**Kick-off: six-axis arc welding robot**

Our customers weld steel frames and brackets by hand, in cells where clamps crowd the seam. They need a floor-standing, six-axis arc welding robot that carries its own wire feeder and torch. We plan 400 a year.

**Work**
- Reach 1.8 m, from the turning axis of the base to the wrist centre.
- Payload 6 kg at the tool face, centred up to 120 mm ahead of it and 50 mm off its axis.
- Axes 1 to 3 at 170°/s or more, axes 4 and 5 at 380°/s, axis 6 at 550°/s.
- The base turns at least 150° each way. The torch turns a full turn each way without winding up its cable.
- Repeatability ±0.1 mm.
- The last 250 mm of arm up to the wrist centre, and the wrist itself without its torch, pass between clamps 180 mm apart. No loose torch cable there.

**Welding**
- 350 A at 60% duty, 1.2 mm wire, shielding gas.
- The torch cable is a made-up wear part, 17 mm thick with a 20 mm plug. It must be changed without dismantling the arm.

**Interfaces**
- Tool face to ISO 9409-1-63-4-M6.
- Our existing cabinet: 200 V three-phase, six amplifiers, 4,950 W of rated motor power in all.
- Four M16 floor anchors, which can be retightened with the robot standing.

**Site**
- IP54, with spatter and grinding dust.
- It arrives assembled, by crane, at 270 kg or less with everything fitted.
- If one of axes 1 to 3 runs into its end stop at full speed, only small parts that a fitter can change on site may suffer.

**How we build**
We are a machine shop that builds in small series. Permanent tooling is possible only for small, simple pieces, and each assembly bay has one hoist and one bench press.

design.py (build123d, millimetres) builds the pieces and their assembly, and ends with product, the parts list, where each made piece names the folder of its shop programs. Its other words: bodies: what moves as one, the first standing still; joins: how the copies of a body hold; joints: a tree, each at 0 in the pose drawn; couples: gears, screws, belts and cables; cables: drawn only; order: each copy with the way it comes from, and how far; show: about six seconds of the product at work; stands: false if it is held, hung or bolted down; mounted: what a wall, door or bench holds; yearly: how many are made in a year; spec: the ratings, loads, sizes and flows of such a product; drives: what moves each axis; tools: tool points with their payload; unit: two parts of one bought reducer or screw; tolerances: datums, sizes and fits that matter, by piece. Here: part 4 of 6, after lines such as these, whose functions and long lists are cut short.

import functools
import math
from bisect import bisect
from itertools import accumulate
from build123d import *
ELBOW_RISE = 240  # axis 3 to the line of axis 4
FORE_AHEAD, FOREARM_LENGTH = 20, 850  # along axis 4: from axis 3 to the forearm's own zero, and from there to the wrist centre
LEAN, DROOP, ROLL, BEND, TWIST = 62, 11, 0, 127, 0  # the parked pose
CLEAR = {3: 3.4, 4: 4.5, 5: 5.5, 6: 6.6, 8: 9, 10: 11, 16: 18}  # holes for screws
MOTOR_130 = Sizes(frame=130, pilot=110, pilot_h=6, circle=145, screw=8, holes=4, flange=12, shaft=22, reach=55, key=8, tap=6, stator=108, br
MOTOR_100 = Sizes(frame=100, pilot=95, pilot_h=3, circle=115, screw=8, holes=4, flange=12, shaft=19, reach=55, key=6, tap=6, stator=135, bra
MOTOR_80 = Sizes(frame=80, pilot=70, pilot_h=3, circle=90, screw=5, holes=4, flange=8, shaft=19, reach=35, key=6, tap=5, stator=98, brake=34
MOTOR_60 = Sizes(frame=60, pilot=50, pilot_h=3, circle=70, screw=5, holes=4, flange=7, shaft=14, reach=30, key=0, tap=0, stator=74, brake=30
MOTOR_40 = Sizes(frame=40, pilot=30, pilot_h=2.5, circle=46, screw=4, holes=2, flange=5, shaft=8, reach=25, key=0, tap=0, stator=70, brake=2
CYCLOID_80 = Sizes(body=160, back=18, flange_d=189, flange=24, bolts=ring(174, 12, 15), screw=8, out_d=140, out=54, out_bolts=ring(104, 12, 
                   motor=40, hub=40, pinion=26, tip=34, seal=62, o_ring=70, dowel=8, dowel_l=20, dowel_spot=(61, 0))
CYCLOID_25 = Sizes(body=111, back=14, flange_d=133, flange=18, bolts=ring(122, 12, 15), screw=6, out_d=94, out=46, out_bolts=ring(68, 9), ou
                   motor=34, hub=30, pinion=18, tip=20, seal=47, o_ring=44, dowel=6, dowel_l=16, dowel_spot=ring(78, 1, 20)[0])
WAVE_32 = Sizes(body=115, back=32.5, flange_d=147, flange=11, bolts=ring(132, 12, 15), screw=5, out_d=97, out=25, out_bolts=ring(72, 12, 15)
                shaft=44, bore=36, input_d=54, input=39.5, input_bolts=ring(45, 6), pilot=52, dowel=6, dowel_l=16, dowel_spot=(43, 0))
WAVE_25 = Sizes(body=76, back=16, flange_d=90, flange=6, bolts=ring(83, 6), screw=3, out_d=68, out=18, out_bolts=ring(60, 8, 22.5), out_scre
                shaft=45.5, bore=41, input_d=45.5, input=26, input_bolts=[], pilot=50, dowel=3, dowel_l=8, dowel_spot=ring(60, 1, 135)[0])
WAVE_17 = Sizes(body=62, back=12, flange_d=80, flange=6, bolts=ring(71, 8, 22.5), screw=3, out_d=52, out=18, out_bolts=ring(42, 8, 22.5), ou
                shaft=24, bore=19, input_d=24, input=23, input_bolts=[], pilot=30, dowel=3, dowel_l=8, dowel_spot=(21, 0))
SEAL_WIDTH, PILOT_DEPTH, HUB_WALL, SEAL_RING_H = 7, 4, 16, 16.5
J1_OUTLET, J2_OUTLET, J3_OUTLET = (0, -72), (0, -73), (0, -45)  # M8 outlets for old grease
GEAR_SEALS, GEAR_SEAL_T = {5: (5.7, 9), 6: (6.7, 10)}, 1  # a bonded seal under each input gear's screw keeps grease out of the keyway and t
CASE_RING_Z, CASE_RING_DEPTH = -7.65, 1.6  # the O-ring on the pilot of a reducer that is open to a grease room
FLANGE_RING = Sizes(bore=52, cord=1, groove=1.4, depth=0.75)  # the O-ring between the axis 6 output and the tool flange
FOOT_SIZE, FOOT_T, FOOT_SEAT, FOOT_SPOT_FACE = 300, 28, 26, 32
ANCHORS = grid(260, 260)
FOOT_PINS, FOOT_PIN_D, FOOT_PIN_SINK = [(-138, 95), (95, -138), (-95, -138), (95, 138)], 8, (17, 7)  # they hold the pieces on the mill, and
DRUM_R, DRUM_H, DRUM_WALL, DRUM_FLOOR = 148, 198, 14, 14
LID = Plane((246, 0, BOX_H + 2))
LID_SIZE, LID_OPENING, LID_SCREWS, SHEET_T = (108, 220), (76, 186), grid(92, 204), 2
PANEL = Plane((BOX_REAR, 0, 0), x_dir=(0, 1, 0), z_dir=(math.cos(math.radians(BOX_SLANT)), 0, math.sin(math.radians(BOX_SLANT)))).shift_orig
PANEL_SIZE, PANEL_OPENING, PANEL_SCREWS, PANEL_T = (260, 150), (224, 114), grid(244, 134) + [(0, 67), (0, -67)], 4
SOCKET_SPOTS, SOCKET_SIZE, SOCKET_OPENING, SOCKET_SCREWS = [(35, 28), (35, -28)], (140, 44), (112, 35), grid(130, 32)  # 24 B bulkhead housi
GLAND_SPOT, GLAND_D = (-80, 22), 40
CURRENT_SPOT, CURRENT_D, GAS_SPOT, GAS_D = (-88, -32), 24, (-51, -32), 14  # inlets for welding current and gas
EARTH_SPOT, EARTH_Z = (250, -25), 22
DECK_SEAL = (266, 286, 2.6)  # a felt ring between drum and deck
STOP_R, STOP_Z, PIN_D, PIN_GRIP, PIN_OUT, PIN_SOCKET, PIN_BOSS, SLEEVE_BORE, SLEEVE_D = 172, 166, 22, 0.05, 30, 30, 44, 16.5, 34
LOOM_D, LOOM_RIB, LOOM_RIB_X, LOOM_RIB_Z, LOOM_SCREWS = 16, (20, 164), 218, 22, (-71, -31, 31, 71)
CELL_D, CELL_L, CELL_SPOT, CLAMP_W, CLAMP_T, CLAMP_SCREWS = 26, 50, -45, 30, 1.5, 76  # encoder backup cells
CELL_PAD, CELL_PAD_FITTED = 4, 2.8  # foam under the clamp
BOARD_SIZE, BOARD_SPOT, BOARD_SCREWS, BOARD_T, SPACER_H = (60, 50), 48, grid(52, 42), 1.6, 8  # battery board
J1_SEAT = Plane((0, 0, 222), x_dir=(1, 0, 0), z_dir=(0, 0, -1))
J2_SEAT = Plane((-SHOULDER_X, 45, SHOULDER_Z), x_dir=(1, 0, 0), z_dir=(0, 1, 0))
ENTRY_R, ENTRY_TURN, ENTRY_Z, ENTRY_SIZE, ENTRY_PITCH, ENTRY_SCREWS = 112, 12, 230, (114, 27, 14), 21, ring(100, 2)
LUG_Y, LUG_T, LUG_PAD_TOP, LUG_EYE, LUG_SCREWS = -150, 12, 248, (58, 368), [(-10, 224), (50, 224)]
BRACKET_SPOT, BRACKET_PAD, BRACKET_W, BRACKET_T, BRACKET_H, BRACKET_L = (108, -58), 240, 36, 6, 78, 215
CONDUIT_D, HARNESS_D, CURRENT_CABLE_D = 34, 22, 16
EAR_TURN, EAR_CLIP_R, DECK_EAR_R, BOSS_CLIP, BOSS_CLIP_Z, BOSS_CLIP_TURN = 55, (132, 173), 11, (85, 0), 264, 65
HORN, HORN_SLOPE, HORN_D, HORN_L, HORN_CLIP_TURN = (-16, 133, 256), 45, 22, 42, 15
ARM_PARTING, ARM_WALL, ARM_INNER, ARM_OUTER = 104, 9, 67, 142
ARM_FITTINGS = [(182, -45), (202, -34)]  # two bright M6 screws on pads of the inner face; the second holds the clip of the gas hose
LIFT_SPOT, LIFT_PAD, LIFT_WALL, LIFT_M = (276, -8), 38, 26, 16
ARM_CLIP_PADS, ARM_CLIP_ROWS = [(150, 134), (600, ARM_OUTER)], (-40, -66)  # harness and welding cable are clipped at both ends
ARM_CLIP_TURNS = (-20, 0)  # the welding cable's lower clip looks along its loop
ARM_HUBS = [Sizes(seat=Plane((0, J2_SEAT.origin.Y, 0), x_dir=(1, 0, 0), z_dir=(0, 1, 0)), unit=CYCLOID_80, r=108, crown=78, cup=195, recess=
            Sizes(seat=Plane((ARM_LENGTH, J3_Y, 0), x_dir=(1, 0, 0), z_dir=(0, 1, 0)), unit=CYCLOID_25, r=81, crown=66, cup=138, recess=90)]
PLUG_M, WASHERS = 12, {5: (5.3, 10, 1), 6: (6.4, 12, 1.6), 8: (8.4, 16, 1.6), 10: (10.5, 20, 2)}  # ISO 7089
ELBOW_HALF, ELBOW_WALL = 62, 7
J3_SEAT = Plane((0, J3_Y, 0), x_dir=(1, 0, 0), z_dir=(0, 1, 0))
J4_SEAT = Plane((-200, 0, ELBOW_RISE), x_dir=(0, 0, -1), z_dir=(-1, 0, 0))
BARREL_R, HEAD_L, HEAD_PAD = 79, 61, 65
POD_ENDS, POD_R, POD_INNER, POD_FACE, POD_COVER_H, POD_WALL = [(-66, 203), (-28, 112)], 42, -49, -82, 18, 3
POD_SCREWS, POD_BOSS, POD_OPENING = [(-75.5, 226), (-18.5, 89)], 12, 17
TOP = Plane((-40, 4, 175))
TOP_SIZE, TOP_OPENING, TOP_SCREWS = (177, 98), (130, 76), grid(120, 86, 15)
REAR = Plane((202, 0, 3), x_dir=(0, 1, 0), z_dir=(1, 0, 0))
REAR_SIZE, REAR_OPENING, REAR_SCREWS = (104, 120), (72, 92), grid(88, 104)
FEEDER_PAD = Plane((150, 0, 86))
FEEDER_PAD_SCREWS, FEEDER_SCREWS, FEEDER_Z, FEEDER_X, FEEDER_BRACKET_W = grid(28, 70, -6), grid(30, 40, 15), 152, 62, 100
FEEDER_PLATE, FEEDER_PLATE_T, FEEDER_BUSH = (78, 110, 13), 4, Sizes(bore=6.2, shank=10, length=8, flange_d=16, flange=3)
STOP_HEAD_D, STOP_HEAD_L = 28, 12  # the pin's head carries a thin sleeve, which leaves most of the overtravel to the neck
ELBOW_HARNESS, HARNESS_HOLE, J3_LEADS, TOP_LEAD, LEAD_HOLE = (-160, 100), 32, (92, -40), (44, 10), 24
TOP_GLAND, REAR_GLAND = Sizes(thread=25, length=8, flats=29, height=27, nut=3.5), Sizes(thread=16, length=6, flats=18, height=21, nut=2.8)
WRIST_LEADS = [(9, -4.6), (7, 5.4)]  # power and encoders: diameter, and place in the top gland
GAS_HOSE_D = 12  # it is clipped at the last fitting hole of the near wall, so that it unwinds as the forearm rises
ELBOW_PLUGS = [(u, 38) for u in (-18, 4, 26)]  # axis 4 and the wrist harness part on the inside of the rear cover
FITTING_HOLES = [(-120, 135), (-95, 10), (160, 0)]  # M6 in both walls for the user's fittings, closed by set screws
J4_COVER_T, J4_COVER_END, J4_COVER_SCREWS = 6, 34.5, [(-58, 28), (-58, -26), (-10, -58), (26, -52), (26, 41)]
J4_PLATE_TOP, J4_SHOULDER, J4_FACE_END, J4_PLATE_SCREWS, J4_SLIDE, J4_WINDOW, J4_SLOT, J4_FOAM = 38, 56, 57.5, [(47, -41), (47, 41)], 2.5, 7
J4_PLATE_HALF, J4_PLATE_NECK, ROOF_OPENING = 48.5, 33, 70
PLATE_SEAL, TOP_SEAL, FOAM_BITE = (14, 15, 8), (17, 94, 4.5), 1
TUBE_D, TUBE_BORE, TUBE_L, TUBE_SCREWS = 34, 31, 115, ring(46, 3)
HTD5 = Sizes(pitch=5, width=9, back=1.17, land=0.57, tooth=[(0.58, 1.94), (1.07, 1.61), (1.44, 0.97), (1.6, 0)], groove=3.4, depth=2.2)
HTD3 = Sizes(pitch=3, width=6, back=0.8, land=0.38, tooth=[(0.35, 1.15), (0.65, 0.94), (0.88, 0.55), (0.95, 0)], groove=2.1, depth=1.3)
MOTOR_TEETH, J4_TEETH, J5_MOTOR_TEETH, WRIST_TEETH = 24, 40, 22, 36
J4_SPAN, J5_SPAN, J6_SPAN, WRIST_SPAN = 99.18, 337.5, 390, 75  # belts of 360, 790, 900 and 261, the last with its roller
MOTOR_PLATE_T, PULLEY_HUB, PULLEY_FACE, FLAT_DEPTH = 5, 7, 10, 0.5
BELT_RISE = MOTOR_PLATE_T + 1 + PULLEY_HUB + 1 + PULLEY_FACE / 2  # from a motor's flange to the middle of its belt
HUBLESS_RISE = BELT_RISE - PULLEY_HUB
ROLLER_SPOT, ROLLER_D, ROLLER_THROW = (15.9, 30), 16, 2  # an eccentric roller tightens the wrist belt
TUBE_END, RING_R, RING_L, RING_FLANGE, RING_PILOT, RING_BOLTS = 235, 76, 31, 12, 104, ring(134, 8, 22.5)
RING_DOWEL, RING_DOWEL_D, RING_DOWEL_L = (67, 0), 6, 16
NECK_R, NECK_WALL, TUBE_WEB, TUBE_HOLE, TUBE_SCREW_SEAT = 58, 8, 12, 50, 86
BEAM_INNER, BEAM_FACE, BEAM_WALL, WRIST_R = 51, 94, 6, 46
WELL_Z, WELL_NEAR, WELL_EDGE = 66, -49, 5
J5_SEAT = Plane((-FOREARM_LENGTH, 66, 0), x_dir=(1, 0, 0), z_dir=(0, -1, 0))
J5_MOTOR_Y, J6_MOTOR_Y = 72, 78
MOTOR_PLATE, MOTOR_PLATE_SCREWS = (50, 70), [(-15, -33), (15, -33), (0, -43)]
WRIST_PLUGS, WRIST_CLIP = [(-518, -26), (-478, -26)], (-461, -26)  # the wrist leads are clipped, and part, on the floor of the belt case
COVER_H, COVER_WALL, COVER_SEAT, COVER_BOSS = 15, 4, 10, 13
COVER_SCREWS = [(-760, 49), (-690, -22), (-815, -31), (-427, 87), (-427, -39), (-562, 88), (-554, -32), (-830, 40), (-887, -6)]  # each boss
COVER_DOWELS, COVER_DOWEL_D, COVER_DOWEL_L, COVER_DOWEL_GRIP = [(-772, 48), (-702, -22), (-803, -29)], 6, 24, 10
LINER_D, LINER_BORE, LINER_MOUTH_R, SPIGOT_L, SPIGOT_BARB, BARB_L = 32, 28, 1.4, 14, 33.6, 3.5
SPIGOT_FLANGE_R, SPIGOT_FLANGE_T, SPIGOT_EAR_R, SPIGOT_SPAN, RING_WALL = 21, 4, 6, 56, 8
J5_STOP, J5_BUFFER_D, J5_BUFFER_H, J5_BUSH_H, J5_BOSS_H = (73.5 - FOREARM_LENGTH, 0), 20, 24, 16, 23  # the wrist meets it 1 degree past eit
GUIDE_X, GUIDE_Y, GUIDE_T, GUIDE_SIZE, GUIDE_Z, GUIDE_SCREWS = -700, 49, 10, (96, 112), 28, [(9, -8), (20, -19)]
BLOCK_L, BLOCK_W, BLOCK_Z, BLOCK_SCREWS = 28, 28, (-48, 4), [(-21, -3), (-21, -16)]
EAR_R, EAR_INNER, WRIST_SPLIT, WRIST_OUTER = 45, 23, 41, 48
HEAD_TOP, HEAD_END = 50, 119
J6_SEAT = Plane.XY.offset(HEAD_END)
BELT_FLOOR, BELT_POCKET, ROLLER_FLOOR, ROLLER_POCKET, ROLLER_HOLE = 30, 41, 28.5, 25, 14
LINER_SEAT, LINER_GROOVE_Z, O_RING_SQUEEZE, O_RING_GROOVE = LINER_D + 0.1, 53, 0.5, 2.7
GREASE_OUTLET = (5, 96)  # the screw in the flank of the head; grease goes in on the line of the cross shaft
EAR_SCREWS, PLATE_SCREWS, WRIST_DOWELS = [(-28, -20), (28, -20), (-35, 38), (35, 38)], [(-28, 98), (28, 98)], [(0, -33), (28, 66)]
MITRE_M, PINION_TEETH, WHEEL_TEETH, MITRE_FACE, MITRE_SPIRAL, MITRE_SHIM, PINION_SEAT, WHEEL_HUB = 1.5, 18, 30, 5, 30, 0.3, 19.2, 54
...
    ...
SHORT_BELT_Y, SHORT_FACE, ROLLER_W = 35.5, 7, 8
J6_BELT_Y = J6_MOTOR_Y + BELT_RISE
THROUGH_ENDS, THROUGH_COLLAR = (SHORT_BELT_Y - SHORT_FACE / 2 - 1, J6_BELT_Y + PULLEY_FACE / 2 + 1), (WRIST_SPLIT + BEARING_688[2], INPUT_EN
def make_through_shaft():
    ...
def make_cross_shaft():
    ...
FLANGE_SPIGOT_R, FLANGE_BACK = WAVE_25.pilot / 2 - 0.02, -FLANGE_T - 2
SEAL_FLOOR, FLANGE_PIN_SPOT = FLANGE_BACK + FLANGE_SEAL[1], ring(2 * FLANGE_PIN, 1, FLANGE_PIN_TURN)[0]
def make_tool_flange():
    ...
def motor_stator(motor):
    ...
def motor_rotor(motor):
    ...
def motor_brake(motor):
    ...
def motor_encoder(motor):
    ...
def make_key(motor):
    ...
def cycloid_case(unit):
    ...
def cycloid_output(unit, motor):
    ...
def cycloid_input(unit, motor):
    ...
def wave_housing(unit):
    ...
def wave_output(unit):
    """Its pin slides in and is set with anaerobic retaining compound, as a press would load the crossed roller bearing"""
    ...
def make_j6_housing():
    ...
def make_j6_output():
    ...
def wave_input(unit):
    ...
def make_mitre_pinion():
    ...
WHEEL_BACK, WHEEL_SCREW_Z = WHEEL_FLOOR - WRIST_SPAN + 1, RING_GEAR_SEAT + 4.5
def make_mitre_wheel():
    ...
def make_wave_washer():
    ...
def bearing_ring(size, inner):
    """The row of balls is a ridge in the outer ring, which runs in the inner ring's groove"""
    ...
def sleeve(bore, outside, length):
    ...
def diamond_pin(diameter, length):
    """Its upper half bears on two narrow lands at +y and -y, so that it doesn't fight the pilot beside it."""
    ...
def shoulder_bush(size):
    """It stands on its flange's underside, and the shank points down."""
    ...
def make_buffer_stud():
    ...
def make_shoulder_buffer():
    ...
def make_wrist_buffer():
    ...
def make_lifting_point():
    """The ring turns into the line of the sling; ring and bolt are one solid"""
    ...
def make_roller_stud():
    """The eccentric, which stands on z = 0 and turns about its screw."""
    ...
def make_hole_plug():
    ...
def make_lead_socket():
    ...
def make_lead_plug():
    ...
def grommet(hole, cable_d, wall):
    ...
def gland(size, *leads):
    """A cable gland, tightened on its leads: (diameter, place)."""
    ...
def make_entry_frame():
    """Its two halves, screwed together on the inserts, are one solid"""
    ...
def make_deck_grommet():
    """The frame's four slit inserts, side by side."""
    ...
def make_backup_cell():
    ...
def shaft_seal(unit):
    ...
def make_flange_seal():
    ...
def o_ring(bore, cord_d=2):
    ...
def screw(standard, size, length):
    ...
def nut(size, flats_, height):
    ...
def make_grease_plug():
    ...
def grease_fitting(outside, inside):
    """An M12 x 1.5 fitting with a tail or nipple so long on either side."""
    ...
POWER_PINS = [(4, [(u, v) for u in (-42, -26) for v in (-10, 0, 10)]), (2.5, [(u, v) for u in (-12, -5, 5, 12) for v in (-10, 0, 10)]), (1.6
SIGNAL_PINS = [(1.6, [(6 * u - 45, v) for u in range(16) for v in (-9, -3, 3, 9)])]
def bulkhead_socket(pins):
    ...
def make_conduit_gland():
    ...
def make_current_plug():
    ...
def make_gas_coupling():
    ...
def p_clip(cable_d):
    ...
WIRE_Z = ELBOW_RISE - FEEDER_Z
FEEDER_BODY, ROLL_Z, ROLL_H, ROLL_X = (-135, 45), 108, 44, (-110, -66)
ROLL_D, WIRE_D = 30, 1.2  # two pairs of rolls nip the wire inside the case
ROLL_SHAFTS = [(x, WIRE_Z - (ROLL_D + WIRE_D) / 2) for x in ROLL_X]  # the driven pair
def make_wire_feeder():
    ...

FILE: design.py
def make_feed_rolls():
    """The feeder's pressure arms, roll plate and rolls as one solid; its own motor and gears turn them"""
    with BuildPart() as rolls:
        add(prism(side(0), box(92, ROLL_H, 5, -86, ROLL_Z + ROLL_H / 2), -20, 20))
        add(prism(Plane.XY, box(78, 6, 0, sum(ROLL_X) / 2, 9), WIRE_Z - ROLL_D - 2, ROLL_Z))
        add([rod(side(0), ROLL_D, -6, 6, (x, WIRE_Z + way * (ROLL_D + WIRE_D) / 2)) for x in ROLL_X for way in (1, -1)])
        add([rod(side(0), 10, -29.98, 29.98, spot) for spot in ROLL_SHAFTS])
        add([turned([(0, 20), (15, 20), (15, 34, 2), (5, 34), (5, 40), (0, 40)], side(0).shift_origin((x, 0, 130))) for x in ROLL_X])
        add([turned([(0, 152), (4, 152), (4, 164), (11, 164, 2), (11, 190, 4), (0, 190)], Plane.XY.shift_origin((x, 0, 0))) for x in (-118, -54)])
    return rolls.part


SENSOR_GRIP, SENSOR_BACK, SENSOR_OUTLET_PAD = 11, Plane.YZ.offset(2 - SENSOR_D / 2), box(24, 12, 3, 0, SENSOR_OUTLETS[0][1])


def make_collision_sensor():
    r = SENSOR_D / 2
    with BuildPart() as sensor:
        add(turned([(SENSOR_BORE / 2, -4), (FLANGE_PILOT / 2, -4), (FLANGE_PILOT / 2, 0), (FLANGE_D / 2 + 1, 0), (FLANGE_D / 2 + 1, -SENSOR_SKIRT), (r - 3, -SENSOR_SKIRT), (r, 3 - SENSOR_SKIRT), (r, -9), (r - 1, -9), (r - 1, -2), (r, -2),
                    (r, SENSOR_H, 3), (SENSOR_BORE / 2, SENSOR_H)]))
        holes(Plane.XY, CLEAR[6], 0, SENSOR_H, FLANGE_BOLTS)
        holes(Plane.XY, 11, SENSOR_GRIP, SENSOR_H, FLANGE_BOLTS)
        cut(Rot(0, 0, FLANGE_PIN_TURN) * prism(Plane.XY, oblong((FLANGE_PIN - 0.5, 0), (FLANGE_PIN + 0.5, 0), 3.05), 0, 6.2))
        cut(prism(SENSOR_BACK, SENSOR_OUTLET_PAD, -4, 0))
        holes(Plane.XY, 5, SENSOR_H - 13, SENSOR_H, HOLDER_BOLTS)
        holes(Plane.XY, 4, SENSOR_H - 5, SENSOR_H, HOLDER_DOWELS)
    return sensor.part


def make_sensor_outlet():
    with BuildPart() as outlet:
        add(prism(SENSOR_BACK, SENSOR_OUTLET_PAD, -4, 0))
        add([turned([(0, -4), (4.5, -4), (4.5, -11, 1), (2.5, -11), (2.5, -SENSOR_OUTLET_L), (0, -SENSOR_OUTLET_L)], SENSOR_BACK.shift_origin(SENSOR_BACK.from_local_coords(spot))) for spot in SENSOR_OUTLETS])
    return outlet.part


def make_contact_tip():
    with BuildPart() as tip:
        add(turned([(0.65, -8), (3, -8), (3, 0), (4, 0), (4, 20), (2, 28), (0.65, 28)]))
    return tip.part


# Where the pieces sit

def on(plane, z=0, spot=(0, 0), way=1):
    """The place at a spot of a plane, z above it; way -1 turns it over."""
    return plane.location * Pos(*spot, z) * Rot(90 - 90 * way, 0, 0)


def at(link, plane, z, spots, way=1):
    return [link * on(plane, z, spot, way) for spot in spots]


RADIAL = Rot(0, 90, 0)
J1_UNIT, J2_UNIT, J3_UNIT, J4_UNIT = BASE * on(J1_SEAT), BASE * on(J2_SEAT), UPPER * on(J3_SEAT), UPPER * on(J4_SEAT)
J1_MOTOR = J1_UNIT * Pos(0, 0, -CYCLOID_80.motor) * Rot(0, 0, 90)
J2_MOTOR = J2_UNIT * Pos(0, 0, -CYCLOID_80.motor) * Rot(0, 0, 90)
J3_MOTOR = J3_UNIT * Pos(0, 0, -CYCLOID_25.motor) * Rot(0, 0, 90)
J1_INPUT, J2_INPUT, J3_INPUT = (motor * Pos(0, 0, unit.motor) for motor, unit in ((J1_MOTOR, CYCLOID_80), (J2_MOTOR, CYCLOID_80), (J3_MOTOR, CYCLOID_25)))
GEAR_TIPS = [gear * Pos(0, 0, unit.tip) for gear, unit in ((J1_INPUT, CYCLOID_80), (J2_INPUT, CYCLOID_80), (J3_INPUT, CYCLOID_25))]
J2_OUTPUT, J3_OUTPUT = (ARM * on(hub.seat) for hub in ARM_HUBS)
FORE_TUBE = FORE * Pos(FORE_AHEAD, 0, -ELBOW_RISE) * on(J4_SEAT)
J4_BACK = J4_UNIT * Pos(0, 0, -HEAD_PAD)
J4_MOTOR = J4_BACK * Pos(J4_SPAN, 0, -J4_COVER_T)
J4_PULLEY = J4_UNIT * on(Plane.XY, -WAVE_32.input, way=-1)
J5_UNIT = FORE * on(J5_SEAT)
FAR = Rot(-90, 0, 0)  # z along +y

J5_MOTOR, J6_MOTOR = (FORE * Pos(x, y, WELL_Z) * FAR for x, y in MOTOR_PADS)
J5_SLOPE, J6_SLOPE = (math.degrees(math.asin(WELL_Z / span)) for span in (J5_SPAN, J6_SPAN))
J5_BELT, J6_BELT = (FORE * Pos(-FOREARM_LENGTH, y, 0) * FAR * Rot(0, 0, -slope) for y, slope in ((J5_MOTOR_Y + HUBLESS_RISE, J5_SLOPE), (J6_BELT_Y, J6_SLOPE)))
J5_INPUT = J5_UNIT * Rot(0, 0, J5_SLOPE)
J6_PHASE = (180 + BEND - J6_SLOPE) % (360 / MOTOR_TEETH)
WRIST_ROTORS = [J5_MOTOR * Rot(0, 0, -J5_SLOPE), J6_MOTOR * Rot(0, 0, -J6_SLOPE)]
J4_RISE, SET_SCREW_DROP = BELT_RISE + J4_COVER_T, PULLEY_FACE / 2 + 1 + PULLEY_HUB / 2
J4_WASHERS = at(J4_BACK, Plane.XY, -J4_COVER_T, J4_PLATE_SCREWS, -1)
PLATE_SEALS = at(J4_BACK, Plane.XY, FOAM_BITE, [(J4_SHOULDER + PLATE_SEAL[0] / 2, way * (J4_PLATE_NECK - FOAM_BITE + PLATE_SEAL[1] / 2)) for way in (1, -1)])
LEAD_PLUGS = [*[place * Rot(0, 0, 180) for place in at(FORE, CASE_FLOOR, 0, WRIST_PLUGS, -1)], *[place * Rot(0, 0, 90) for place in at(UPPER, REAR, 0, ELBOW_PLUGS, -1)]]
MOTOR_PLATES = [motor * Rot(0, 0, 180) for motor in (J5_MOTOR, J6_MOTOR)]
THROUGH = WRIST * FAR * Rot(0, 0, -90)
CROSS = WRIST * Pos(0, 0, WRIST_SPAN) * FAR * Rot(0, 0, 90)
J6_UNIT = WRIST * on(J6_SEAT)
MITRE_WHEEL = WRIST * Pos(0, 0, WRIST_SPAN)
ROLLER, PINION_WASHER = WRIST * on(side(WRIST_SPLIT), 0, ROLLER_SPOT), CROSS * on(Plane.XY, PINION_SEAT, way=-1)
J5_OUTPUT, J6_OUTPUT = WRIST * on(side(J5_SEAT.origin.Y)), J6_UNIT * Rot(0, 0, TWIST)
NECK = TOOL * Pos(0, 0, NECK_Z)
TIP = NECK * NECK_TIP
PINS, ELBOW_PIN = [BASE * on(J1_PIN), BASE * on(DOG_PIN)], UPPER * on(J3_PIN)
J2_BUFFERS, J5_BUFFER = [BASE * on(plane) for plane in J2_SEATS], FORE * on(side(BEAM_INNER), 0, J5_STOP)
GREASE_FITTING, GREASE_NIPPLE = J1_UNIT * Pos(0, 0, CYCLOID_80.out + HUB_WALL), BASE * on(GREASE_INLET, 2)
GROMMETS = [UPPER * on(side(ELBOW_HALF), 0, ELBOW_HARNESS, -1), UPPER * on(side(-ELBOW_HALF), 0, J3_LEADS)]
DECK_ENTRY, TOP_OUTLET, REAR_OUTLET = BASE * on(ENTRY), UPPER * on(TOP, SHEET_T, TOP_LEAD), UPPER * on(REAR, SHEET_T)
HOSE_ENDS = [WRIST * Pos(0, 0, HEAD_TOP), FORE * on(RING, RING_L, way=-1) * Rot(0, 0, -90)]
BRACKET = BASE * Pos(*BRACKET_SPOT, BRACKET_PAD)
CLIPS = at(BRACKET, Plane.XY, BRACKET_H - BRACKET_T, SADDLE_SCREWS)
EAR_CLIPS = [BASE * on(Plane.XY, BRACKET_PAD, spot, -1) * Rot(0, 0, 90 - EAR_TURN) for spot in DECK_CLIP_SPOTS]
HARNESS_CLIPS = [EAR_CLIPS[1], *[ARM * on(side(y), 0, (x, ARM_CLIP_ROWS[0])) * Rot(0, 0, 180) for x, y in ARM_CLIP_PADS]]
WELDING_CLIPS = [BASE * on(Plane.XY, BOSS_CLIP_Z, BOSS_CLIP, -1) * Rot(0, 0, -BOSS_CLIP_TURN), EAR_CLIPS[0], BASE * on(HORN_SEAT, way=-1) * Rot(0, 0, HORN_CLIP_TURN),
                 *[ARM * on(side(y), 0, (x, ARM_CLIP_ROWS[1])) * Rot(0, 0, turn) for (x, y), turn in zip(ARM_CLIP_PADS, ARM_CLIP_TURNS)]]
LOOM_CLIPS = [BASE * on(Plane.XY, LOOM_RIB_Z, spot, -1) * Rot(0, 0, 180 * (spot[1] > 0)) for spot in LOOM_SPOTS]
LEAD_CLIP = FORE * on(CASE_FLOOR, 0, WRIST_CLIP) * Rot(0, 0, 180)
GAS_CLIPS = [link * on(side(y), 0, spot, -1) * Rot(0, 0, 90) for link, y, spot in ((ARM, ARM_INNER, ARM_FITTINGS[1]), (UPPER, -ELBOW_HALF, FITTING_HOLES[-1]))]
CABLE_CLIPS = [*WELDING_CLIPS, *LOOM_CLIPS, LEAD_CLIP]
J2_WASHERS, J3_WASHERS = (at(output, Plane.XY, hub.unit.out + HUB_WALL, hub.unit.out_bolts) for output, hub in zip((J2_OUTPUT, J3_OUTPUT), ARM_HUBS))
FEEDER = UPPER * on(FEEDER_PAD, FEEDER_RISE + FEEDER_PLATE_T, (FEEDER_X, 0))
FEEDER_BUSHES = at(FEEDER, Plane.XY, -FEEDER_PLATE_T - BRACKET_T, FEEDER_SCREWS, -1)
GUIDE = Plane((GUIDE_X, GUIDE_Y, 0), x_dir=(0, -1, 0), z_dir=(-1, 0, 0))
HATCH_PLANE = Plane.YZ.offset(HOLDER_W / 2 - HATCH_T)
HOLDER = TOOL * Pos(0, 0, HOLDER_Z)
HOLDER_BUSHES = at(HOLDER, Plane.XY, HOLDER_GRIP, HOLDER_BOLTS)
SOCKETS = at(BASE, PANEL, PANEL_T, SOCKET_SPOTS)
CONTACTS = [NECK * on(plane) for plane in SWIVEL_SOCKETS]
XY, CAP, SET, BUTTON = Plane.XY, "ISO4762", "ISO4026", "ISO7380"

# Screws: standard, size, length, and where they sit on each body
SCREWS = {
    "Foot screw": (CAP, 16, 50, {"base": at(BASE, XY, FOOT_SEAT + 3, ANCHORS)}),
    "Panel screw": (CAP, 5, 12, {"base": at(BASE, PANEL, PANEL_T, PANEL_SCREWS)}),
    "Lid screw": (CAP, 5, 12, {"base": at(BASE, LID, SHEET_T, LID_SCREWS)}),
    "Socket screw": (CAP, 4, 10, {"base": [place for socket in SOCKETS for place in at(socket, XY, 4, SOCKET_SCREWS)]}),
    "Clamp screw": (CAP, 4, 10, {"base": at(BASE, LID, SHEET_T, CLAMP_SPOTS)}),
    "Board screw": (CAP, 3, 16, {"base": at(BASE, LID, SHEET_T, BOARD_SPOTS)}),
    "Buffer screw": (CAP, 8, 30, {"forearm": [J5_BUFFER * Pos(0, 0, J5_BUSH_H)]}),
    "Earth screw": (CAP, 6, 10, {"base": at(BASE, XY, EARTH_Z + 1, [EARTH_SPOT])}),
    "Grease outlet screw, thread seal": (SET, 8, 8, {"turret": [*at(J1_UNIT, XY, 3 - CYCLOID_80.motor, [J1_OUTLET], -1), *at(J2_UNIT, XY, 2 - CYCLOID_80.motor, [J2_OUTLET], -1)],
                                                     "elbow": at(J3_UNIT, XY, -CYCLOID_25.motor, [J3_OUTLET], -1)}),
    "J1 output screw": (CAP, 10, 35, {"base": at(J1_UNIT, XY, CYCLOID_80.out + HUB_WALL, CYCLOID_80.out_bolts)}),
    "J1 case screw": (CAP, 8, 40, {"turret": at(J1_UNIT, XY, CYCLOID_80.flange, CYCLOID_80.bolts)}),
    "J1 motor screw": (CAP, 8, 20, {"turret": at(J1_MOTOR, XY, -MOTOR_100.flange, motor_bolts(MOTOR_100), -1)}),
    "J1 gear screw, thread lock": (CAP, 6, 30, {"J1 rotor": [GEAR_TIPS[0] * Pos(0, 0, GEAR_SEAL_T)]}),
    "J2 case screw": (CAP, 8, 40, {"turret": at(J2_UNIT, XY, CYCLOID_80.flange, CYCLOID_80.bolts)}),
    "J2 motor screw": (CAP, 8, 20, {"turret": at(J2_MOTOR, XY, -MOTOR_130.flange, motor_bolts(MOTOR_130), -1)}),
    "J2 gear screw, thread lock": (CAP, 6, 30, {"J2 rotor": [GEAR_TIPS[1] * Pos(0, 0, GEAR_SEAL_T)]}),
    "J2 output screw": (CAP, 10, 35, {"arm": [place * Pos(0, 0, WASHERS[10][2]) for place in J2_WASHERS]}),
    "Lug screw": (CAP, 10, 30, {"turret": at(BASE, side(LUG_Y), LUG_T, LUG_SCREWS)}),
    "Bracket screw, thread lock": (CAP, 6, 16, {"turret": at(BASE, XY, BRACKET_PAD + BRACKET_T, BRACKET_SCREWS)}),
    "Clip screw, thread lock": (CAP, 6, 10, {"turret": [clip * on(XY, -3, way=-1) for clip in CLIPS]}),
    "Harness screw, thread lock": (CAP, 6, 12, {name: [clip * on(XY, -3, way=-1) for clip in clips] for name, clips in (
        ("turret", HARNESS_CLIPS[:1] + WELDING_CLIPS[:3]), ("arm", HARNESS_CLIPS[1:] + WELDING_CLIPS[3:]), ("base", LOOM_CLIPS), ("forearm", [LEAD_CLIP]))}),
    "Entry screw": (CAP, 5, 22, {"turret": at(DECK_ENTRY, XY, ENTRY_SIZE[2], ENTRY_SCREWS)}),
    "Arm fitting screw, thread lock": (BUTTON, 6, 10, {"arm": at(ARM, side(ARM_INNER), 0, ARM_FITTINGS[:1])}),
    "Gas clip screw, thread lock": (CAP, 6, 12, {link: [clip * on(XY, -3, way=-1)] for link, clip in zip(("arm", "elbow"), GAS_CLIPS)}),
    "J3 case screw": (CAP, 6, 30, {"elbow": at(J3_UNIT, XY, CYCLOID_25.flange, CYCLOID_25.bolts)}),
    "J3 motor screw": (CAP, 5, 16, {"elbow": at(J3_MOTOR, XY, -MOTOR_80.flange, motor_bolts(MOTOR_80), -1)}),
    "J3 gear screw, thread lock": (CAP, 5, 30, {"J3 rotor": [GEAR_TIPS[2] * Pos(0, 0, GEAR_SEAL_T)]}),
    "J3 output screw": (CAP, 8, 30, {"arm": [place * Pos(0, 0, WASHERS[8][2]) for place in J3_WASHERS]}),
    "J4 case screw": (CAP, 5, 20, {"elbow": at(J4_UNIT, XY, WAVE_32.flange, WAVE_32.bolts)}),
    "J4 pulley screw, thread lock": (CAP, 4, 12, {"J4 input": at(J4_PULLEY, XY, J4_PULLEY_SINK[1], WAVE_32.input_bolts)}),
    "J4 cover screw": (CAP, 5, 14, {"elbow": at(J4_BACK, XY, -J4_COVER_T, J4_COVER_SCREWS, -1)}),
    "J4 motor screw": (CAP, 5, 12, {"elbow": at(J4_MOTOR, XY, -MOTOR_60.flange, motor_bolts(MOTOR_60), -1)}),
    "J4 plate screw": (CAP, 6, 20, {"elbow": [place * Pos(0, 0, WASHERS[6][2]) for place in J4_WASHERS]}),
    "Tube screw, thread lock": (CAP, 4, 12, {"elbow": at(J4_BACK, XY, -J4_COVER_T - 6, TUBE_SCREWS, -1)}),
    "Pod screw": (CAP, 4, 12, {"elbow": at(UPPER, side(POD_FACE), POD_WALL + 1, POD_SCREWS)}),
    "Top screw": (CAP, 4, 10, {"elbow": at(UPPER, TOP, SHEET_T, TOP_SCREWS)}),
    "Rear screw": (CAP, 4, 10, {"elbow": at(UPPER, REAR, SHEET_T, REAR_SCREWS)}),
    "Blanking screw, thread lock": (SET, 6, 6, {"elbow": [place for way, spots in ((1, FITTING_HOLES[:-1]), (-1, FITTING_HOLES)) for place in at(UPPER, side(0), way * ELBOW_HALF, spots, way)]}),
    "Feeder bracket screw, thread lock": (CAP, 6, 16, {"elbow": at(UPPER, FEEDER_PAD, BRACKET_T, FEEDER_PAD_SCREWS)}),
    "Feeder screw, thread lock": (CAP, 6, 25, {"elbow": [place * Pos(0, 0, FEEDER_BUSH.flange + WASHERS[6][2]) for place in FEEDER_BUSHES]}),
    "Plug screw": (CAP, 4, 10, {"forearm": [place * Pos(0, 0, 3) for place in LEAD_PLUGS[:2]], "elbow": at(UPPER, REAR, SHEET_T, ELBOW_PLUGS)}),
    "J4 output screw": (CAP, 5, 22, {"forearm": at(FORE_TUBE, XY, WAVE_32.out + TUBE_WEB + 2, WAVE_32.out_bolts)}),
    "Forearm screw": (CAP, 6, 25, {"forearm": at(FORE_TUBE, XY, TUBE_END - RING_FLANGE, RING_BOLTS, -1)}),
    "Guide block screw": (CAP, 4, 35, {"forearm": at(FORE, side(GUIDE_Y), BLOCK_W, [(GUIDE_X + u, v) for u, v in BLOCK_SCREWS])}),
    "Guide screw, thread lock": (CAP, 4, 20, {"forearm": at(FORE, GUIDE, -GUIDE_T, GUIDE_SCREWS, -1)}),
    "Wrist motor screw": (CAP, 4, 10, {"forearm": [place for plate in MOTOR_PLATES for place in at(plate, XY, -MOTOR_40.flange, motor_bolts(MOTOR_40), -1)]}),
    "Motor plate screw": (CAP, 4, 12, {"forearm": [place for plate in MOTOR_PLATES for place in at(plate, XY, MOTOR_PLATE_T, MOTOR_PLATE_SCREWS)]}),
    "Forearm cover screw": (CAP, 5, 25, {"forearm": at(FORE, side(BEAM_FACE), -COVER_SEAT, COVER_SCREWS, -1)}),
    "J5 case screw": (CAP, 3, 12, {"forearm": at(J5_UNIT, XY, WAVE_17.flange, WAVE_17.bolts)}),
    "J5 output screw": (CAP, 3, 10, {"wrist": at(WRIST, side(WRIST_SPLIT), -OUTPUT_SINK, WAVE_17.out_bolts)}),
    "Ear screw": (CAP, 4, 20, {"wrist": at(WRIST, side(EAR_INNER), -4, EAR_SCREWS)}),
    "Wrist plate screw, thread lock": (CAP, 4, 10, {"wrist": at(WRIST, side(WRIST_SPLIT), -3, PLATE_SCREWS, -1)}),
    "J6 case screw": (CAP, 3, 12, {"wrist": at(J6_UNIT, XY, WAVE_25.flange, WAVE_25.bolts)}),
    "Roller screw, thread lock": (CAP, 3, 16, {"wrist": [ROLLER * Pos(0, ROLLER_THROW, 11)]}),
    "Pinion screw, thread lock": (BUTTON, 3, 8, {"cross shaft": [PINION_WASHER * Pos(0, 0, 0.8)]}),
    "Head inlet screw, thread seal": (SET, 10, 10, {"wrist": at(WRIST, side(0), EAR_R - 0.5, [(0, WRIST_SPAN)])}),
    "Head outlet screw, thread seal": (CAP, 5, 8, {"wrist": at(WRIST, FLANK, 0, [GREASE_OUTLET])}),
    "Head screw, thread lock": (BUTTON, 5, 8, {"wrist": [WRIST * on(plane) for plane in HEAD_SCREW_SEATS]}),
    "Spigot screw, thread lock": (CAP, 4, 12, {link: at(end, XY, -SPIGOT_FLANGE_T, SPIGOT_SCREWS, -1) for link, end in zip(("wrist", "forearm"), HOSE_ENDS)}),
    "Holder back screw, thread lock": (BUTTON, 5, 8, {"tool": at(HOLDER, Plane.YZ, -HOLDER_W / 2, HOLDER_BACK_SCREWS, -1)}),
    "Cable plug set screw": (SET, 4, 4, {"cable end": [CONTACTS[1] * Pos(PLUG_GROOVE_D / 2 + 4, 0, PLUG_GROOVE_Z) * RADIAL]}),
    "Flange screw": (CAP, 3, 12, {"tool": at(TOOL, XY, -FLANGE_SINK, WAVE_25.out_bolts)}),
    "Sensor screw": (CAP, 6, 20, {"tool": at(TOOL, XY, SENSOR_GRIP, FLANGE_BOLTS)}),
    "Holder screw": (CAP, 5, 60, {"tool": [place * Pos(0, 0, HOLDER_BUSH.flange + WASHERS[5][2]) for place in HOLDER_BUSHES]}),
    "Hatch screw": (CAP, 3, 10, {"tool": at(HOLDER, HATCH_PLANE, HATCH_T, HATCH_SCREWS)}),
    "Stem set screw, thread lock": (SET, 6, 10, {"tool": at(HOLDER, Plane.YZ, -SPIGOT_FIT - 10, HOLDER_SCREWS, -1)}),
    "J4 pulley set screw, thread lock": (SET, 4, 6, {"J4 rotor": [J4_MOTOR * Pos(MOTOR_60.shaft / 2 - FLAT_DEPTH + 6, 0, J4_RISE - SET_SCREW_DROP) * RADIAL]}),
    "Motor pulley set screw, thread lock": (SET, 3, 5, {f"J{k} rotor": [rotor * Pos(SHAFT_D / 2 - FLAT_DEPTH + 5, 0, z) * RADIAL] for k, rotor, z in zip((5, 6), WRIST_ROTORS, (HUBLESS_RISE, BELT_RISE - SET_SCREW_DROP))}),
    "Input set screw, thread lock": (SET, 3, 4, {"J5 input": [J5_BELT * Pos(WAVE_17.shaft / 2 - FLAT_DEPTH + 4, 0, 0) * RADIAL], "J6 input": [MITRE_WHEEL * Pos(WAVE_25.shaft / 2 - FLAT_DEPTH + 4, 0, WHEEL_SCREW_Z) * RADIAL]}),
    "Shaft set screw, thread lock": (SET, 3, 4, {"through shaft": [THROUGH * Pos(SHAFT_D / 2 - FLAT_DEPTH + 4, 0, y) * RADIAL for y in (SHORT_BELT_Y, J6_BELT_Y)],
                                    "cross shaft": [CROSS * Pos(SHAFT_D / 2 - FLAT_DEPTH + 4, 0, SHORT_BELT_Y) * RADIAL]}),
}
BEARINGS = [THROUGH * Pos(0, 0, WRIST_SPLIT), CROSS * Pos(0, 0, BELT_FLOOR - BEARING_688[2]), CROSS * Pos(0, 0, WRIST_SPLIT)]


def copies(piece, places):
    return [place * piece for place in places]


def dowels(*outputs):
    """The diamond pins in reducer outputs of one size of pin: (place, unit)."""
    places = [place * Pos(*unit.dowel_spot, unit.out - unit.dowel_l / 2) * Rot(0, 0, math.degrees(math.atan2(*unit.dowel_spot[::-1]))) for place, unit in outputs]
    return copies(diamond_pin(outputs[0][1].dowel, outputs[0][1].dowel_l), places)


def screws(name):
    *kind, places = SCREWS[name]
    return copies(screw(*kind), [place for group in places.values() for place in group])


if __name__ == "__main__":
    assembly = Compound(children=[
        BASE * make_base_plate(),  # Base plate-1
        BASE * make_pedestal(),  # Pedestal-1
        *copies(sleeve(17, 30, 3), at(BASE, XY, FOOT_SEAT, ANCHORS)),  # Foot washer
        *copies(rod(XY, FOOT_PIN_D, 0, 40), at(BASE, XY, -20, FOOT_PINS[:2])),  # Foot dowel
        BASE * on(PANEL) * make_connector_panel(),  # Connector panel-1
        SOCKETS[0] * bulkhead_socket(SIGNAL_PINS),  # Signal socket-1
        SOCKETS[1] * bulkhead_socket(POWER_PINS),  # Power socket-1
        BASE * on(PANEL, PANEL_T, GLAND_SPOT) * make_conduit_gland(),  # Conduit gland-1
        BASE * on(PANEL, 0, GLAND_SPOT, -1) * nut(GLAND_D, 46, 6),  # Gland nut-1
        BASE * on(PANEL, PANEL_T, CURRENT_SPOT) * make_current_plug(),  # Current plug-1
        BASE * on(PANEL, 0, CURRENT_SPOT, -1) * nut(CURRENT_D, 32, 6),  # Current plug nut-1
        BASE * on(PANEL, PANEL_T, GAS_SPOT) * make_gas_coupling(),  # Gas coupling-1
        BASE * on(PANEL, 0, GAS_SPOT, -1) * nut(GAS_D, 19, 5),  # Gas coupling nut-1
        BASE * Pos(*EARTH_SPOT, EARTH_Z) * sleeve(6.4, 11, 1),  # Earth lug-1
        BASE * Pos(0, 0, DRUM_H) * sleeve(*DECK_SEAL),  # Deck seal-1
        BASE * on(LID) * make_battery_lid(),  # Battery lid-1
        BASE * on(LID, 0, (0, CELL_SPOT), -1) * Rot(0, 0, 90) * make_battery_clamp(),  # Battery clamp-1
        *copies(make_backup_cell(), [BASE * on(LID, -CELL_D / 2, (-CELL_L / 2, CELL_SPOT + way * CELL_D / 2)) * RADIAL for way in (1, -1)]),  # Backup cell
        BASE * on(LID, -CELL_D - CELL_PAD_FITTED, (0, CELL_SPOT)) * prism(XY, box(CLAMP_W, 2 * CELL_D - 4, 0), 0, CELL_PAD),  # Cell pad-1
        *copies(nut(4, 7, 3.2), at(BASE, LID, -CLAMP_T, CLAMP_SPOTS, -1)),  # Clamp nut
        BASE * on(LID, -SPACER_H, (0, BOARD_SPOT), -1) * make_battery_board(),  # Battery board-1
        *copies(sleeve(3.2, 6, SPACER_H), at(BASE, LID, 0, BOARD_SPOTS, -1)),  # Board spacer
        *copies(nut(3, 5.5, 2.4), at(BASE, LID, -SPACER_H - BOARD_T, BOARD_SPOTS, -1)),  # Board nut
        *copies(make_stop_pin(), PINS),  # Stop pin
        PINS[0] * Pos(0, 0, 3) * sleeve(SLEEVE_BORE, SLEEVE_D, PIN_OUT - 4),  # Stop buffer-1
        ELBOW_PIN * make_elbow_stop_pin(),  # Elbow stop pin-1
        ELBOW_PIN * Pos(0, 0, STOP_HEAD_Z + 1) * sleeve(STOP_HEAD_D - 0.5, SLEEVE_D, STOP_HEAD_L - 2),  # Elbow stop buffer-1
        *copies(make_buffer_stud(), J2_BUFFERS),  # Buffer stud
        *copies(make_shoulder_buffer(), J2_BUFFERS),  # Shoulder buffer
        J5_BUFFER * sleeve(8.4, 12, J5_BUSH_H),  # Buffer bush-1
        J5_BUFFER * make_wrist_buffer(),  # Wrist buffer-1
        *dowels((J1_UNIT, CYCLOID_80), (J2_OUTPUT, CYCLOID_80)),  # Large output dowel
        *dowels((J3_OUTPUT, CYCLOID_25), (FORE_TUBE, WAVE_32)),  # Output dowel
        *dowels((J5_OUTPUT, WAVE_17), (J6_OUTPUT, WAVE_25)),  # Small output dowel
        FORE * on(RING, RING_DOWEL_L / 2, RING_DOWEL, -1) * diamond_pin(RING_DOWEL_D, RING_DOWEL_L),  # Ring dowel-1
        GREASE_FITTING * grease_fitting(12, 0),  # Grease fitting-1
        GREASE_NIPPLE * grease_fitting(10, 12),  # Grease nipple-1
        *copies(make_grease_plug(), [place * Pos(0, 0, unit.out + HUB_WALL) for place, unit in ((J2_OUTPUT, CYCLOID_80), (J3_OUTPUT, CYCLOID_25))]),  # Grease plug
        *copies(o_ring(CYCLOID_80.o_ring), [place * Pos(0, 0, CYCLOID_80.out - 0.8) for place in (J1_UNIT, J2_OUTPUT)]),  # Large output O-ring
        J3_OUTPUT * Pos(0, 0, CYCLOID_25.out - 0.8) * o_ring(CYCLOID_25.o_ring),  # Small output O-ring-1
        *copies(o_ring(CYCLOID_80.body - 4), [place * Pos(0, 0, CASE_RING_Z) for place in (J1_UNIT, J2_UNIT)]),  # Large case O-ring
        J3_UNIT * Pos(0, 0, CASE_RING_Z) * o_ring(CYCLOID_25.body - 4),  # Small case O-ring-1
        *copies(shaft_seal(CYCLOID_80), [place * Pos(0, 0, -CYCLOID_80.back - 2 - SEAL_WIDTH) for place in (J1_UNIT, J2_UNIT)]),  # Large input seal

        J3_UNIT * Pos(0, 0, -CYCLOID_25.back - 2 - SEAL_WIDTH) * shaft_seal(CYCLOID_25),  # Small input seal-1
        *copies(sleeve(*GEAR_SEALS[6], GEAR_SEAL_T), GEAR_TIPS[:2]),  # Large gear washer
        GEAR_TIPS[2] * sleeve(*GEAR_SEALS[5], GEAR_SEAL_T),  # Small gear washer-1
        BASE * make_turret(),  # Turret-1
        J1_UNIT * Pos(0, 0, -CYCLOID_80.back - 2) * make_seal_ring(),  # Seal ring-1
        BASE * on(side(LUG_Y)) * make_lifting_lug(),  # Lifting lug-1
        BRACKET * make_conduit_bracket(),  # Conduit bracket-1
        *copies(p_clip(CONDUIT_D), CLIPS),  # Conduit clip
        *copies(p_clip(HARNESS_D), HARNESS_CLIPS),  # Harness clip
        *copies(p_clip(CURRENT_CABLE_D), CABLE_CLIPS),  # Cable clip
        *copies(p_clip(GAS_HOSE_D), GAS_CLIPS),  # Gas clip
        J1_UNIT * cycloid_case(CYCLOID_80),  # J1 reducer case-1
        J1_UNIT * cycloid_output(CYCLOID_80, MOTOR_100),  # J1 reducer output-1
        J1_INPUT * cycloid_input(CYCLOID_80, MOTOR_100),  # J1 reducer input gear-1
        J1_MOTOR * motor_stator(MOTOR_100),  # J1 motor stator-1
        J1_MOTOR * motor_rotor(MOTOR_100),  # J1 motor rotor-1
        J1_MOTOR * motor_brake(MOTOR_100),  # J1 brake-1
        J1_MOTOR * motor_encoder(MOTOR_100),  # J1 encoder-1
        J1_MOTOR * make_key(MOTOR_100),  # J1 key-1
        J2_UNIT * cycloid_case(CYCLOID_80),  # J2 reducer case-1
        J2_OUTPUT * cycloid_output(CYCLOID_80, MOTOR_130),  # J2 reducer output-1
        J2_INPUT * cycloid_input(CYCLOID_80, MOTOR_130),  # J2 reducer input gear-1
        J2_MOTOR * motor_stator(MOTOR_130),  # J2 motor stator-1
        J2_MOTOR * motor_rotor(MOTOR_130),  # J2 motor rotor-1
        J2_MOTOR * motor_brake(MOTOR_130),  # J2 brake-1
        J2_MOTOR * motor_encoder(MOTOR_130),  # J2 encoder-1
        J2_MOTOR * make_key(MOTOR_130),  # J2 key-1
        ARM * make_lower_arm(),  # Lower arm-1
        ARM * on(side(ARM_OUTER), 0, LIFT_SPOT, -1) * Rot(0, 0, -LEAN) * make_lifting_point(),  # Lifting point-1
        *copies(sleeve(*WASHERS[10]), J2_WASHERS),  # J2 washer
        *copies(sleeve(*WASHERS[8]), J3_WASHERS),  # J3 washer
        UPPER * make_elbow_housing(),  # Elbow housing-1
        J3_UNIT * cycloid_case(CYCLOID_25),  # J3 reducer case-1
        J3_OUTPUT * cycloid_output(CYCLOID_25, MOTOR_80),  # J3 reducer output-1
        J3_INPUT * cycloid_input(CYCLOID_25, MOTOR_80),  # J3 reducer input gear-1
        J3_MOTOR * motor_stator(MOTOR_80),  # J3 motor stator-1
        J3_MOTOR * motor_rotor(MOTOR_80),  # J3 motor rotor-1
        J3_MOTOR * motor_brake(MOTOR_80),  # J3 brake-1
        J3_MOTOR * motor_encoder(MOTOR_80),  # J3 encoder-1
        J3_MOTOR * make_key(MOTOR_80),  # J3 key-1
        UPPER * on(side(POD_FACE)) * make_pod_cover(),  # Pod cover-1
        UPPER * on(TOP) * make_top_cover(),  # Top cover-1
        UPPER * on(REAR) * make_rear_cover(),  # Rear cover-1
        DECK_ENTRY * make_entry_frame(),  # Entry frame-1
        DECK_ENTRY * make_deck_grommet(),  # Deck grommet-1
        GROMMETS[0] * grommet(HARNESS_HOLE, HARNESS_D, ELBOW_WALL),  # Harness grommet-1
        GROMMETS[1] * grommet(LEAD_HOLE, 15.5, ELBOW_WALL),  # Lead grommet-1
        REAR_OUTLET * gland(REAR_GLAND, (6, 0)),  # Rear gland-1
        REAR_OUTLET * on(XY, -SHEET_T, way=-1) * nut(REAR_GLAND.thread, REAR_GLAND.flats + 1, REAR_GLAND.nut),  # Rear gland nut-1
        TOP_OUTLET * gland(TOP_GLAND, *WRIST_LEADS),  # Top gland-1
        TOP_OUTLET * on(XY, -SHEET_T, way=-1) * nut(TOP_GLAND.thread, TOP_GLAND.flats + 1, TOP_GLAND.nut),  # Top gland nut-1
        *copies(make_lead_socket(), LEAD_PLUGS),  # Lead socket
        *copies(make_lead_plug(), LEAD_PLUGS),  # Lead plug
        *copies(nut(4, 7, 3.2), [place * Pos(0, 0, 3) * Rot(0, 0, 30) for place in LEAD_PLUGS[2:]]),  # Plug nut
        HOSE_ENDS[1] * make_hose_spigot(),  # Hose spigot-1
        *copies(make_hose_cuff(), HOSE_ENDS),  # Hose cuff
        *copies(make_hose_clamp(), HOSE_ENDS),  # Hose clamp
        UPPER * on(FEEDER_PAD) * make_feeder_bracket(),  # Feeder bracket-1
        FEEDER * make_feeder_insulator(),  # Feeder insulator-1
        *copies(shoulder_bush(FEEDER_BUSH), FEEDER_BUSHES),  # Feeder bush
        *copies(sleeve(*WASHERS[6]), [place * Pos(0, 0, FEEDER_BUSH.flange) for place in FEEDER_BUSHES]),  # Feeder washer
        FEEDER * make_wire_feeder(),  # Wire feeder-1
        FEEDER * make_feed_rolls(),  # Feed rolls-1
        J4_UNIT * wave_housing(WAVE_32),  # J4 reducer housing-1
        FORE_TUBE * wave_output(WAVE_32),  # J4 reducer output-1
        J4_UNIT * wave_input(WAVE_32),  # J4 reducer input shaft-1
        J4_PULLEY * make_j4_pulley(),  # J4 pulley-1
        J4_BACK * Pos(0, 0, BELT_RISE) * timing_belt(HTD5, J4_TEETH, MOTOR_TEETH, J4_SPAN),  # J4 belt-1
        J4_BACK * make_j4_belt_cover(),  # J4 belt cover-1
        J4_BACK * prism(XY, box(J4_FOAM, 92, 0, J4_COVER_END + J4_FOAM / 2), -J4_COVER_T, 0),  # J4 cover seal-1
        *copies(prism(XY, box(*PLATE_SEAL[:2], 0), -PLATE_SEAL[2], 0), PLATE_SEALS),  # Plate seal
        UPPER * on(TOP) * prism(XY, box(*TOP_SEAL[:2], 0, (TOP_SEAL[0] - TOP_SIZE[0]) / 2 - FOAM_BITE - 0.5, -TOP.origin.Y), -TOP_SEAL[2], 0),  # Top cover seal-1
        *copies(sleeve(*WASHERS[6]), J4_WASHERS),  # J4 washer
        J4_BACK * Pos(0, 0, -J4_COVER_T) * make_cable_tube(),  # Cable tube-1
        J4_MOTOR * make_j4_motor_plate(),  # J4 motor plate-1
        J4_MOTOR * motor_stator(MOTOR_60),  # J4 motor stator-1
        J4_MOTOR * motor_rotor(MOTOR_60),  # J4 motor rotor-1
        J4_MOTOR * motor_brake(MOTOR_60),  # J4 brake-1
        J4_MOTOR * motor_encoder(MOTOR_60),  # J4 encoder-1
        J4_MOTOR * Pos(0, 0, J4_RISE) * stock_pulley(HTD5, MOTOR_TEETH, PULLEY_FACE, PULLEY_HUB, bore=MOTOR_60.shaft, set_screw=4),  # J4 motor pulley-1
        WRIST_ROTORS[1] * Pos(0, 0, BELT_RISE) * stock_pulley(HTD5, MOTOR_TEETH, PULLEY_FACE, PULLEY_HUB),  # Motor pulley-1
        FORE_TUBE * make_forearm_tube(),  # Forearm tube-1
        FORE * make_forearm(),  # Forearm-1
        FORE * make_forearm_cover(),  # Forearm cover-1
        *copies(rod(XY, COVER_DOWEL_D, 0, COVER_DOWEL_L), at(FORE, side(BEAM_FACE), COVER_DOWEL_GRIP, COVER_DOWELS, -1)),  # Cover dowel
        FORE * on(GUIDE) * make_guide_block(),  # Guide block-1
        FORE * on(GUIDE, -GUIDE_T) * make_hose_guide(),  # Hose guide-1
        *copies(make_motor_plate(), MOTOR_PLATES),  # Motor plate
        *copies(motor_stator(MOTOR_40), MOTOR_PLATES),  # Wrist motor stator
        *copies(motor_rotor(MOTOR_40), WRIST_ROTORS),  # Wrist motor rotor
        *copies(motor_brake(MOTOR_40), MOTOR_PLATES),  # Wrist brake
        *copies(motor_encoder(MOTOR_40), MOTOR_PLATES),  # Wrist encoder
        J5_BELT * timing_belt(HTD5, MOTOR_TEETH, J5_MOTOR_TEETH, J5_SPAN),  # J5 belt-1
        J6_BELT * timing_belt(HTD5, MOTOR_TEETH, MOTOR_TEETH, J6_SPAN),  # J6 belt-1
        J5_BELT * make_j5_pulley(),  # J5 pulley-1
        WRIST_ROTORS[0] * Pos(0, 0, HUBLESS_RISE) * stock_pulley(HTD5, J5_MOTOR_TEETH, PULLEY_FACE),  # J5 motor pulley-1
        THROUGH * Pos(0, 0, J6_BELT_Y) * stock_pulley(HTD5, MOTOR_TEETH, PULLEY_FACE, phase=J6_PHASE),  # Hubless pulley-1
        J5_UNIT * wave_housing(WAVE_17),  # J5 reducer housing-1
        J5_OUTPUT * wave_output(WAVE_17),  # J5 reducer output-1
        J5_INPUT * wave_input(WAVE_17),  # J5 reducer input shaft-1
        WRIST * make_wrist_plate(),  # Wrist plate-1
        WRIST * make_wrist_head(),  # Wrist head-1
        HOSE_ENDS[0] * make_wrist_liner(),  # Wrist liner-1
        WRIST * Pos(0, 0, LINER_GROOVE_Z + O_RING_GROOVE / 2) * o_ring(LINER_D - O_RING_SQUEEZE),  # Liner O-ring-1
        *copies(rod(XY, 4, 0, 12), at(WRIST, side(WRIST_SPLIT), -6, WRIST_DOWELS)),  # Wrist dowel
        THROUGH * make_through_shaft(),  # Through shaft-1
        CROSS * make_cross_shaft(),  # Cross shaft-1
        *copies(bearing_ring(BEARING_688, True), BEARINGS),  # Wrist bearing inner ring
        *copies(bearing_ring(BEARING_688, False), BEARINGS),  # Wrist bearing outer ring
        *copies(make_wave_washer(), [place * Pos(0, 0, BEARING_688[2]) for place in BEARINGS[::2]]),  # Wave washer
        THROUGH * Pos(0, 0, THROUGH_COLLAR[1]) * bearing_ring(BEARING_698, True),  # Tail bearing inner ring-1
        THROUGH * Pos(0, 0, THROUGH_COLLAR[1]) * bearing_ring(BEARING_698, False),  # Tail bearing outer ring-1
        THROUGH * Pos(0, 0, SHORT_BELT_Y) * stock_pulley(HTD3, WRIST_TEETH, SHORT_FACE, flanges=False),  # Plain wrist pulley-1
        CROSS * Pos(0, 0, SHORT_BELT_Y) * stock_pulley(HTD3, WRIST_TEETH, SHORT_FACE, nose=1),  # Wrist pulley-1
        THROUGH * Pos(0, 0, SHORT_BELT_Y) * timing_belt(HTD3, WRIST_TEETH, WRIST_TEETH, WRIST_SPAN, ROLLER_SPOT[::-1]),  # Wrist belt-1
        ROLLER * make_roller_stud(),  # Roller stud-1
        ROLLER * Pos(0, 0, 2) * sleeve(10.1, ROLLER_D, ROLLER_W),  # Tension roller-1
        WRIST * on(side(EAR_INNER), 0, ROLLER_SPOT) * make_hole_plug(),  # Hole plug-1
        CROSS * Pos(0, 0, BELT_FLOOR - BEARING_688[2] - MITRE_SHIM) * sleeve(8.1, 10.5, MITRE_SHIM),  # Mitre shim-1
        PINION_WASHER * sleeve(3.2, 9, 0.8),  # Pinion washer-1
        CROSS * make_mitre_pinion(),  # Mitre pinion-1
        MITRE_WHEEL * make_mitre_wheel(),  # Mitre wheel-1
        J6_UNIT * make_j6_housing(),  # J6 reducer housing-1
        J6_OUTPUT * make_j6_output(),  # J6 reducer output-1
        J6_UNIT * Pos(0, 0, CASE_RING_Z) * o_ring(WAVE_25.body - 4),  # Head O-ring-1
        J6_OUTPUT * Pos(0, 0, WAVE_25.out - FLANGE_RING.depth / 2) * o_ring(FLANGE_RING.bore, FLANGE_RING.cord),  # Flange O-ring-1
        J6_UNIT * wave_input(WAVE_25),  # J6 reducer input shaft-1
        TOOL * make_tool_flange(),  # Tool flange-1
        TOOL * Pos(0, 0, FLANGE_BACK) * make_flange_seal(),  # Flange seal-1
        TOOL * Pos(*FLANGE_PIN_SPOT, -FLANGE_T) * rod(XY, 6, 0, 16),  # Flange dowel-1
        TOOL * make_collision_sensor(),  # Collision sensor-1
        TOOL * Pos(0, 0, -9) * sleeve(SENSOR_D - 2, SENSOR_D + 0.6, 7),  # Sensor band-1
        TOOL * make_sensor_outlet(),  # Sensor outlet-1
        HOLDER * make_torch_holder(),  # Torch holder-1
        TOOL * Pos(0, 0, SENSOR_H) * make_insulating_disc(),  # Insulating disc-1
        *copies(rod(XY, 4, 0, DISC_T + 10), at(TOOL, XY, SENSOR_H - 5, HOLDER_DOWELS)),  # Ceramic dowel
        *copies(shoulder_bush(HOLDER_BUSH), HOLDER_BUSHES),  # Holder bush
        *copies(sleeve(*WASHERS[5]), [place * Pos(0, 0, HOLDER_BUSH.flange) for place in HOLDER_BUSHES]),  # Holder washer
        NECK * make_swivel_body(),  # Swivel body-1
        NECK * make_swivel_rotor(),  # Swivel rotor-1
        *copies(make_contact_band(), [place * Pos(0, 0, CONTACT_BAND_Z) for place in CONTACTS]),  # Contact band
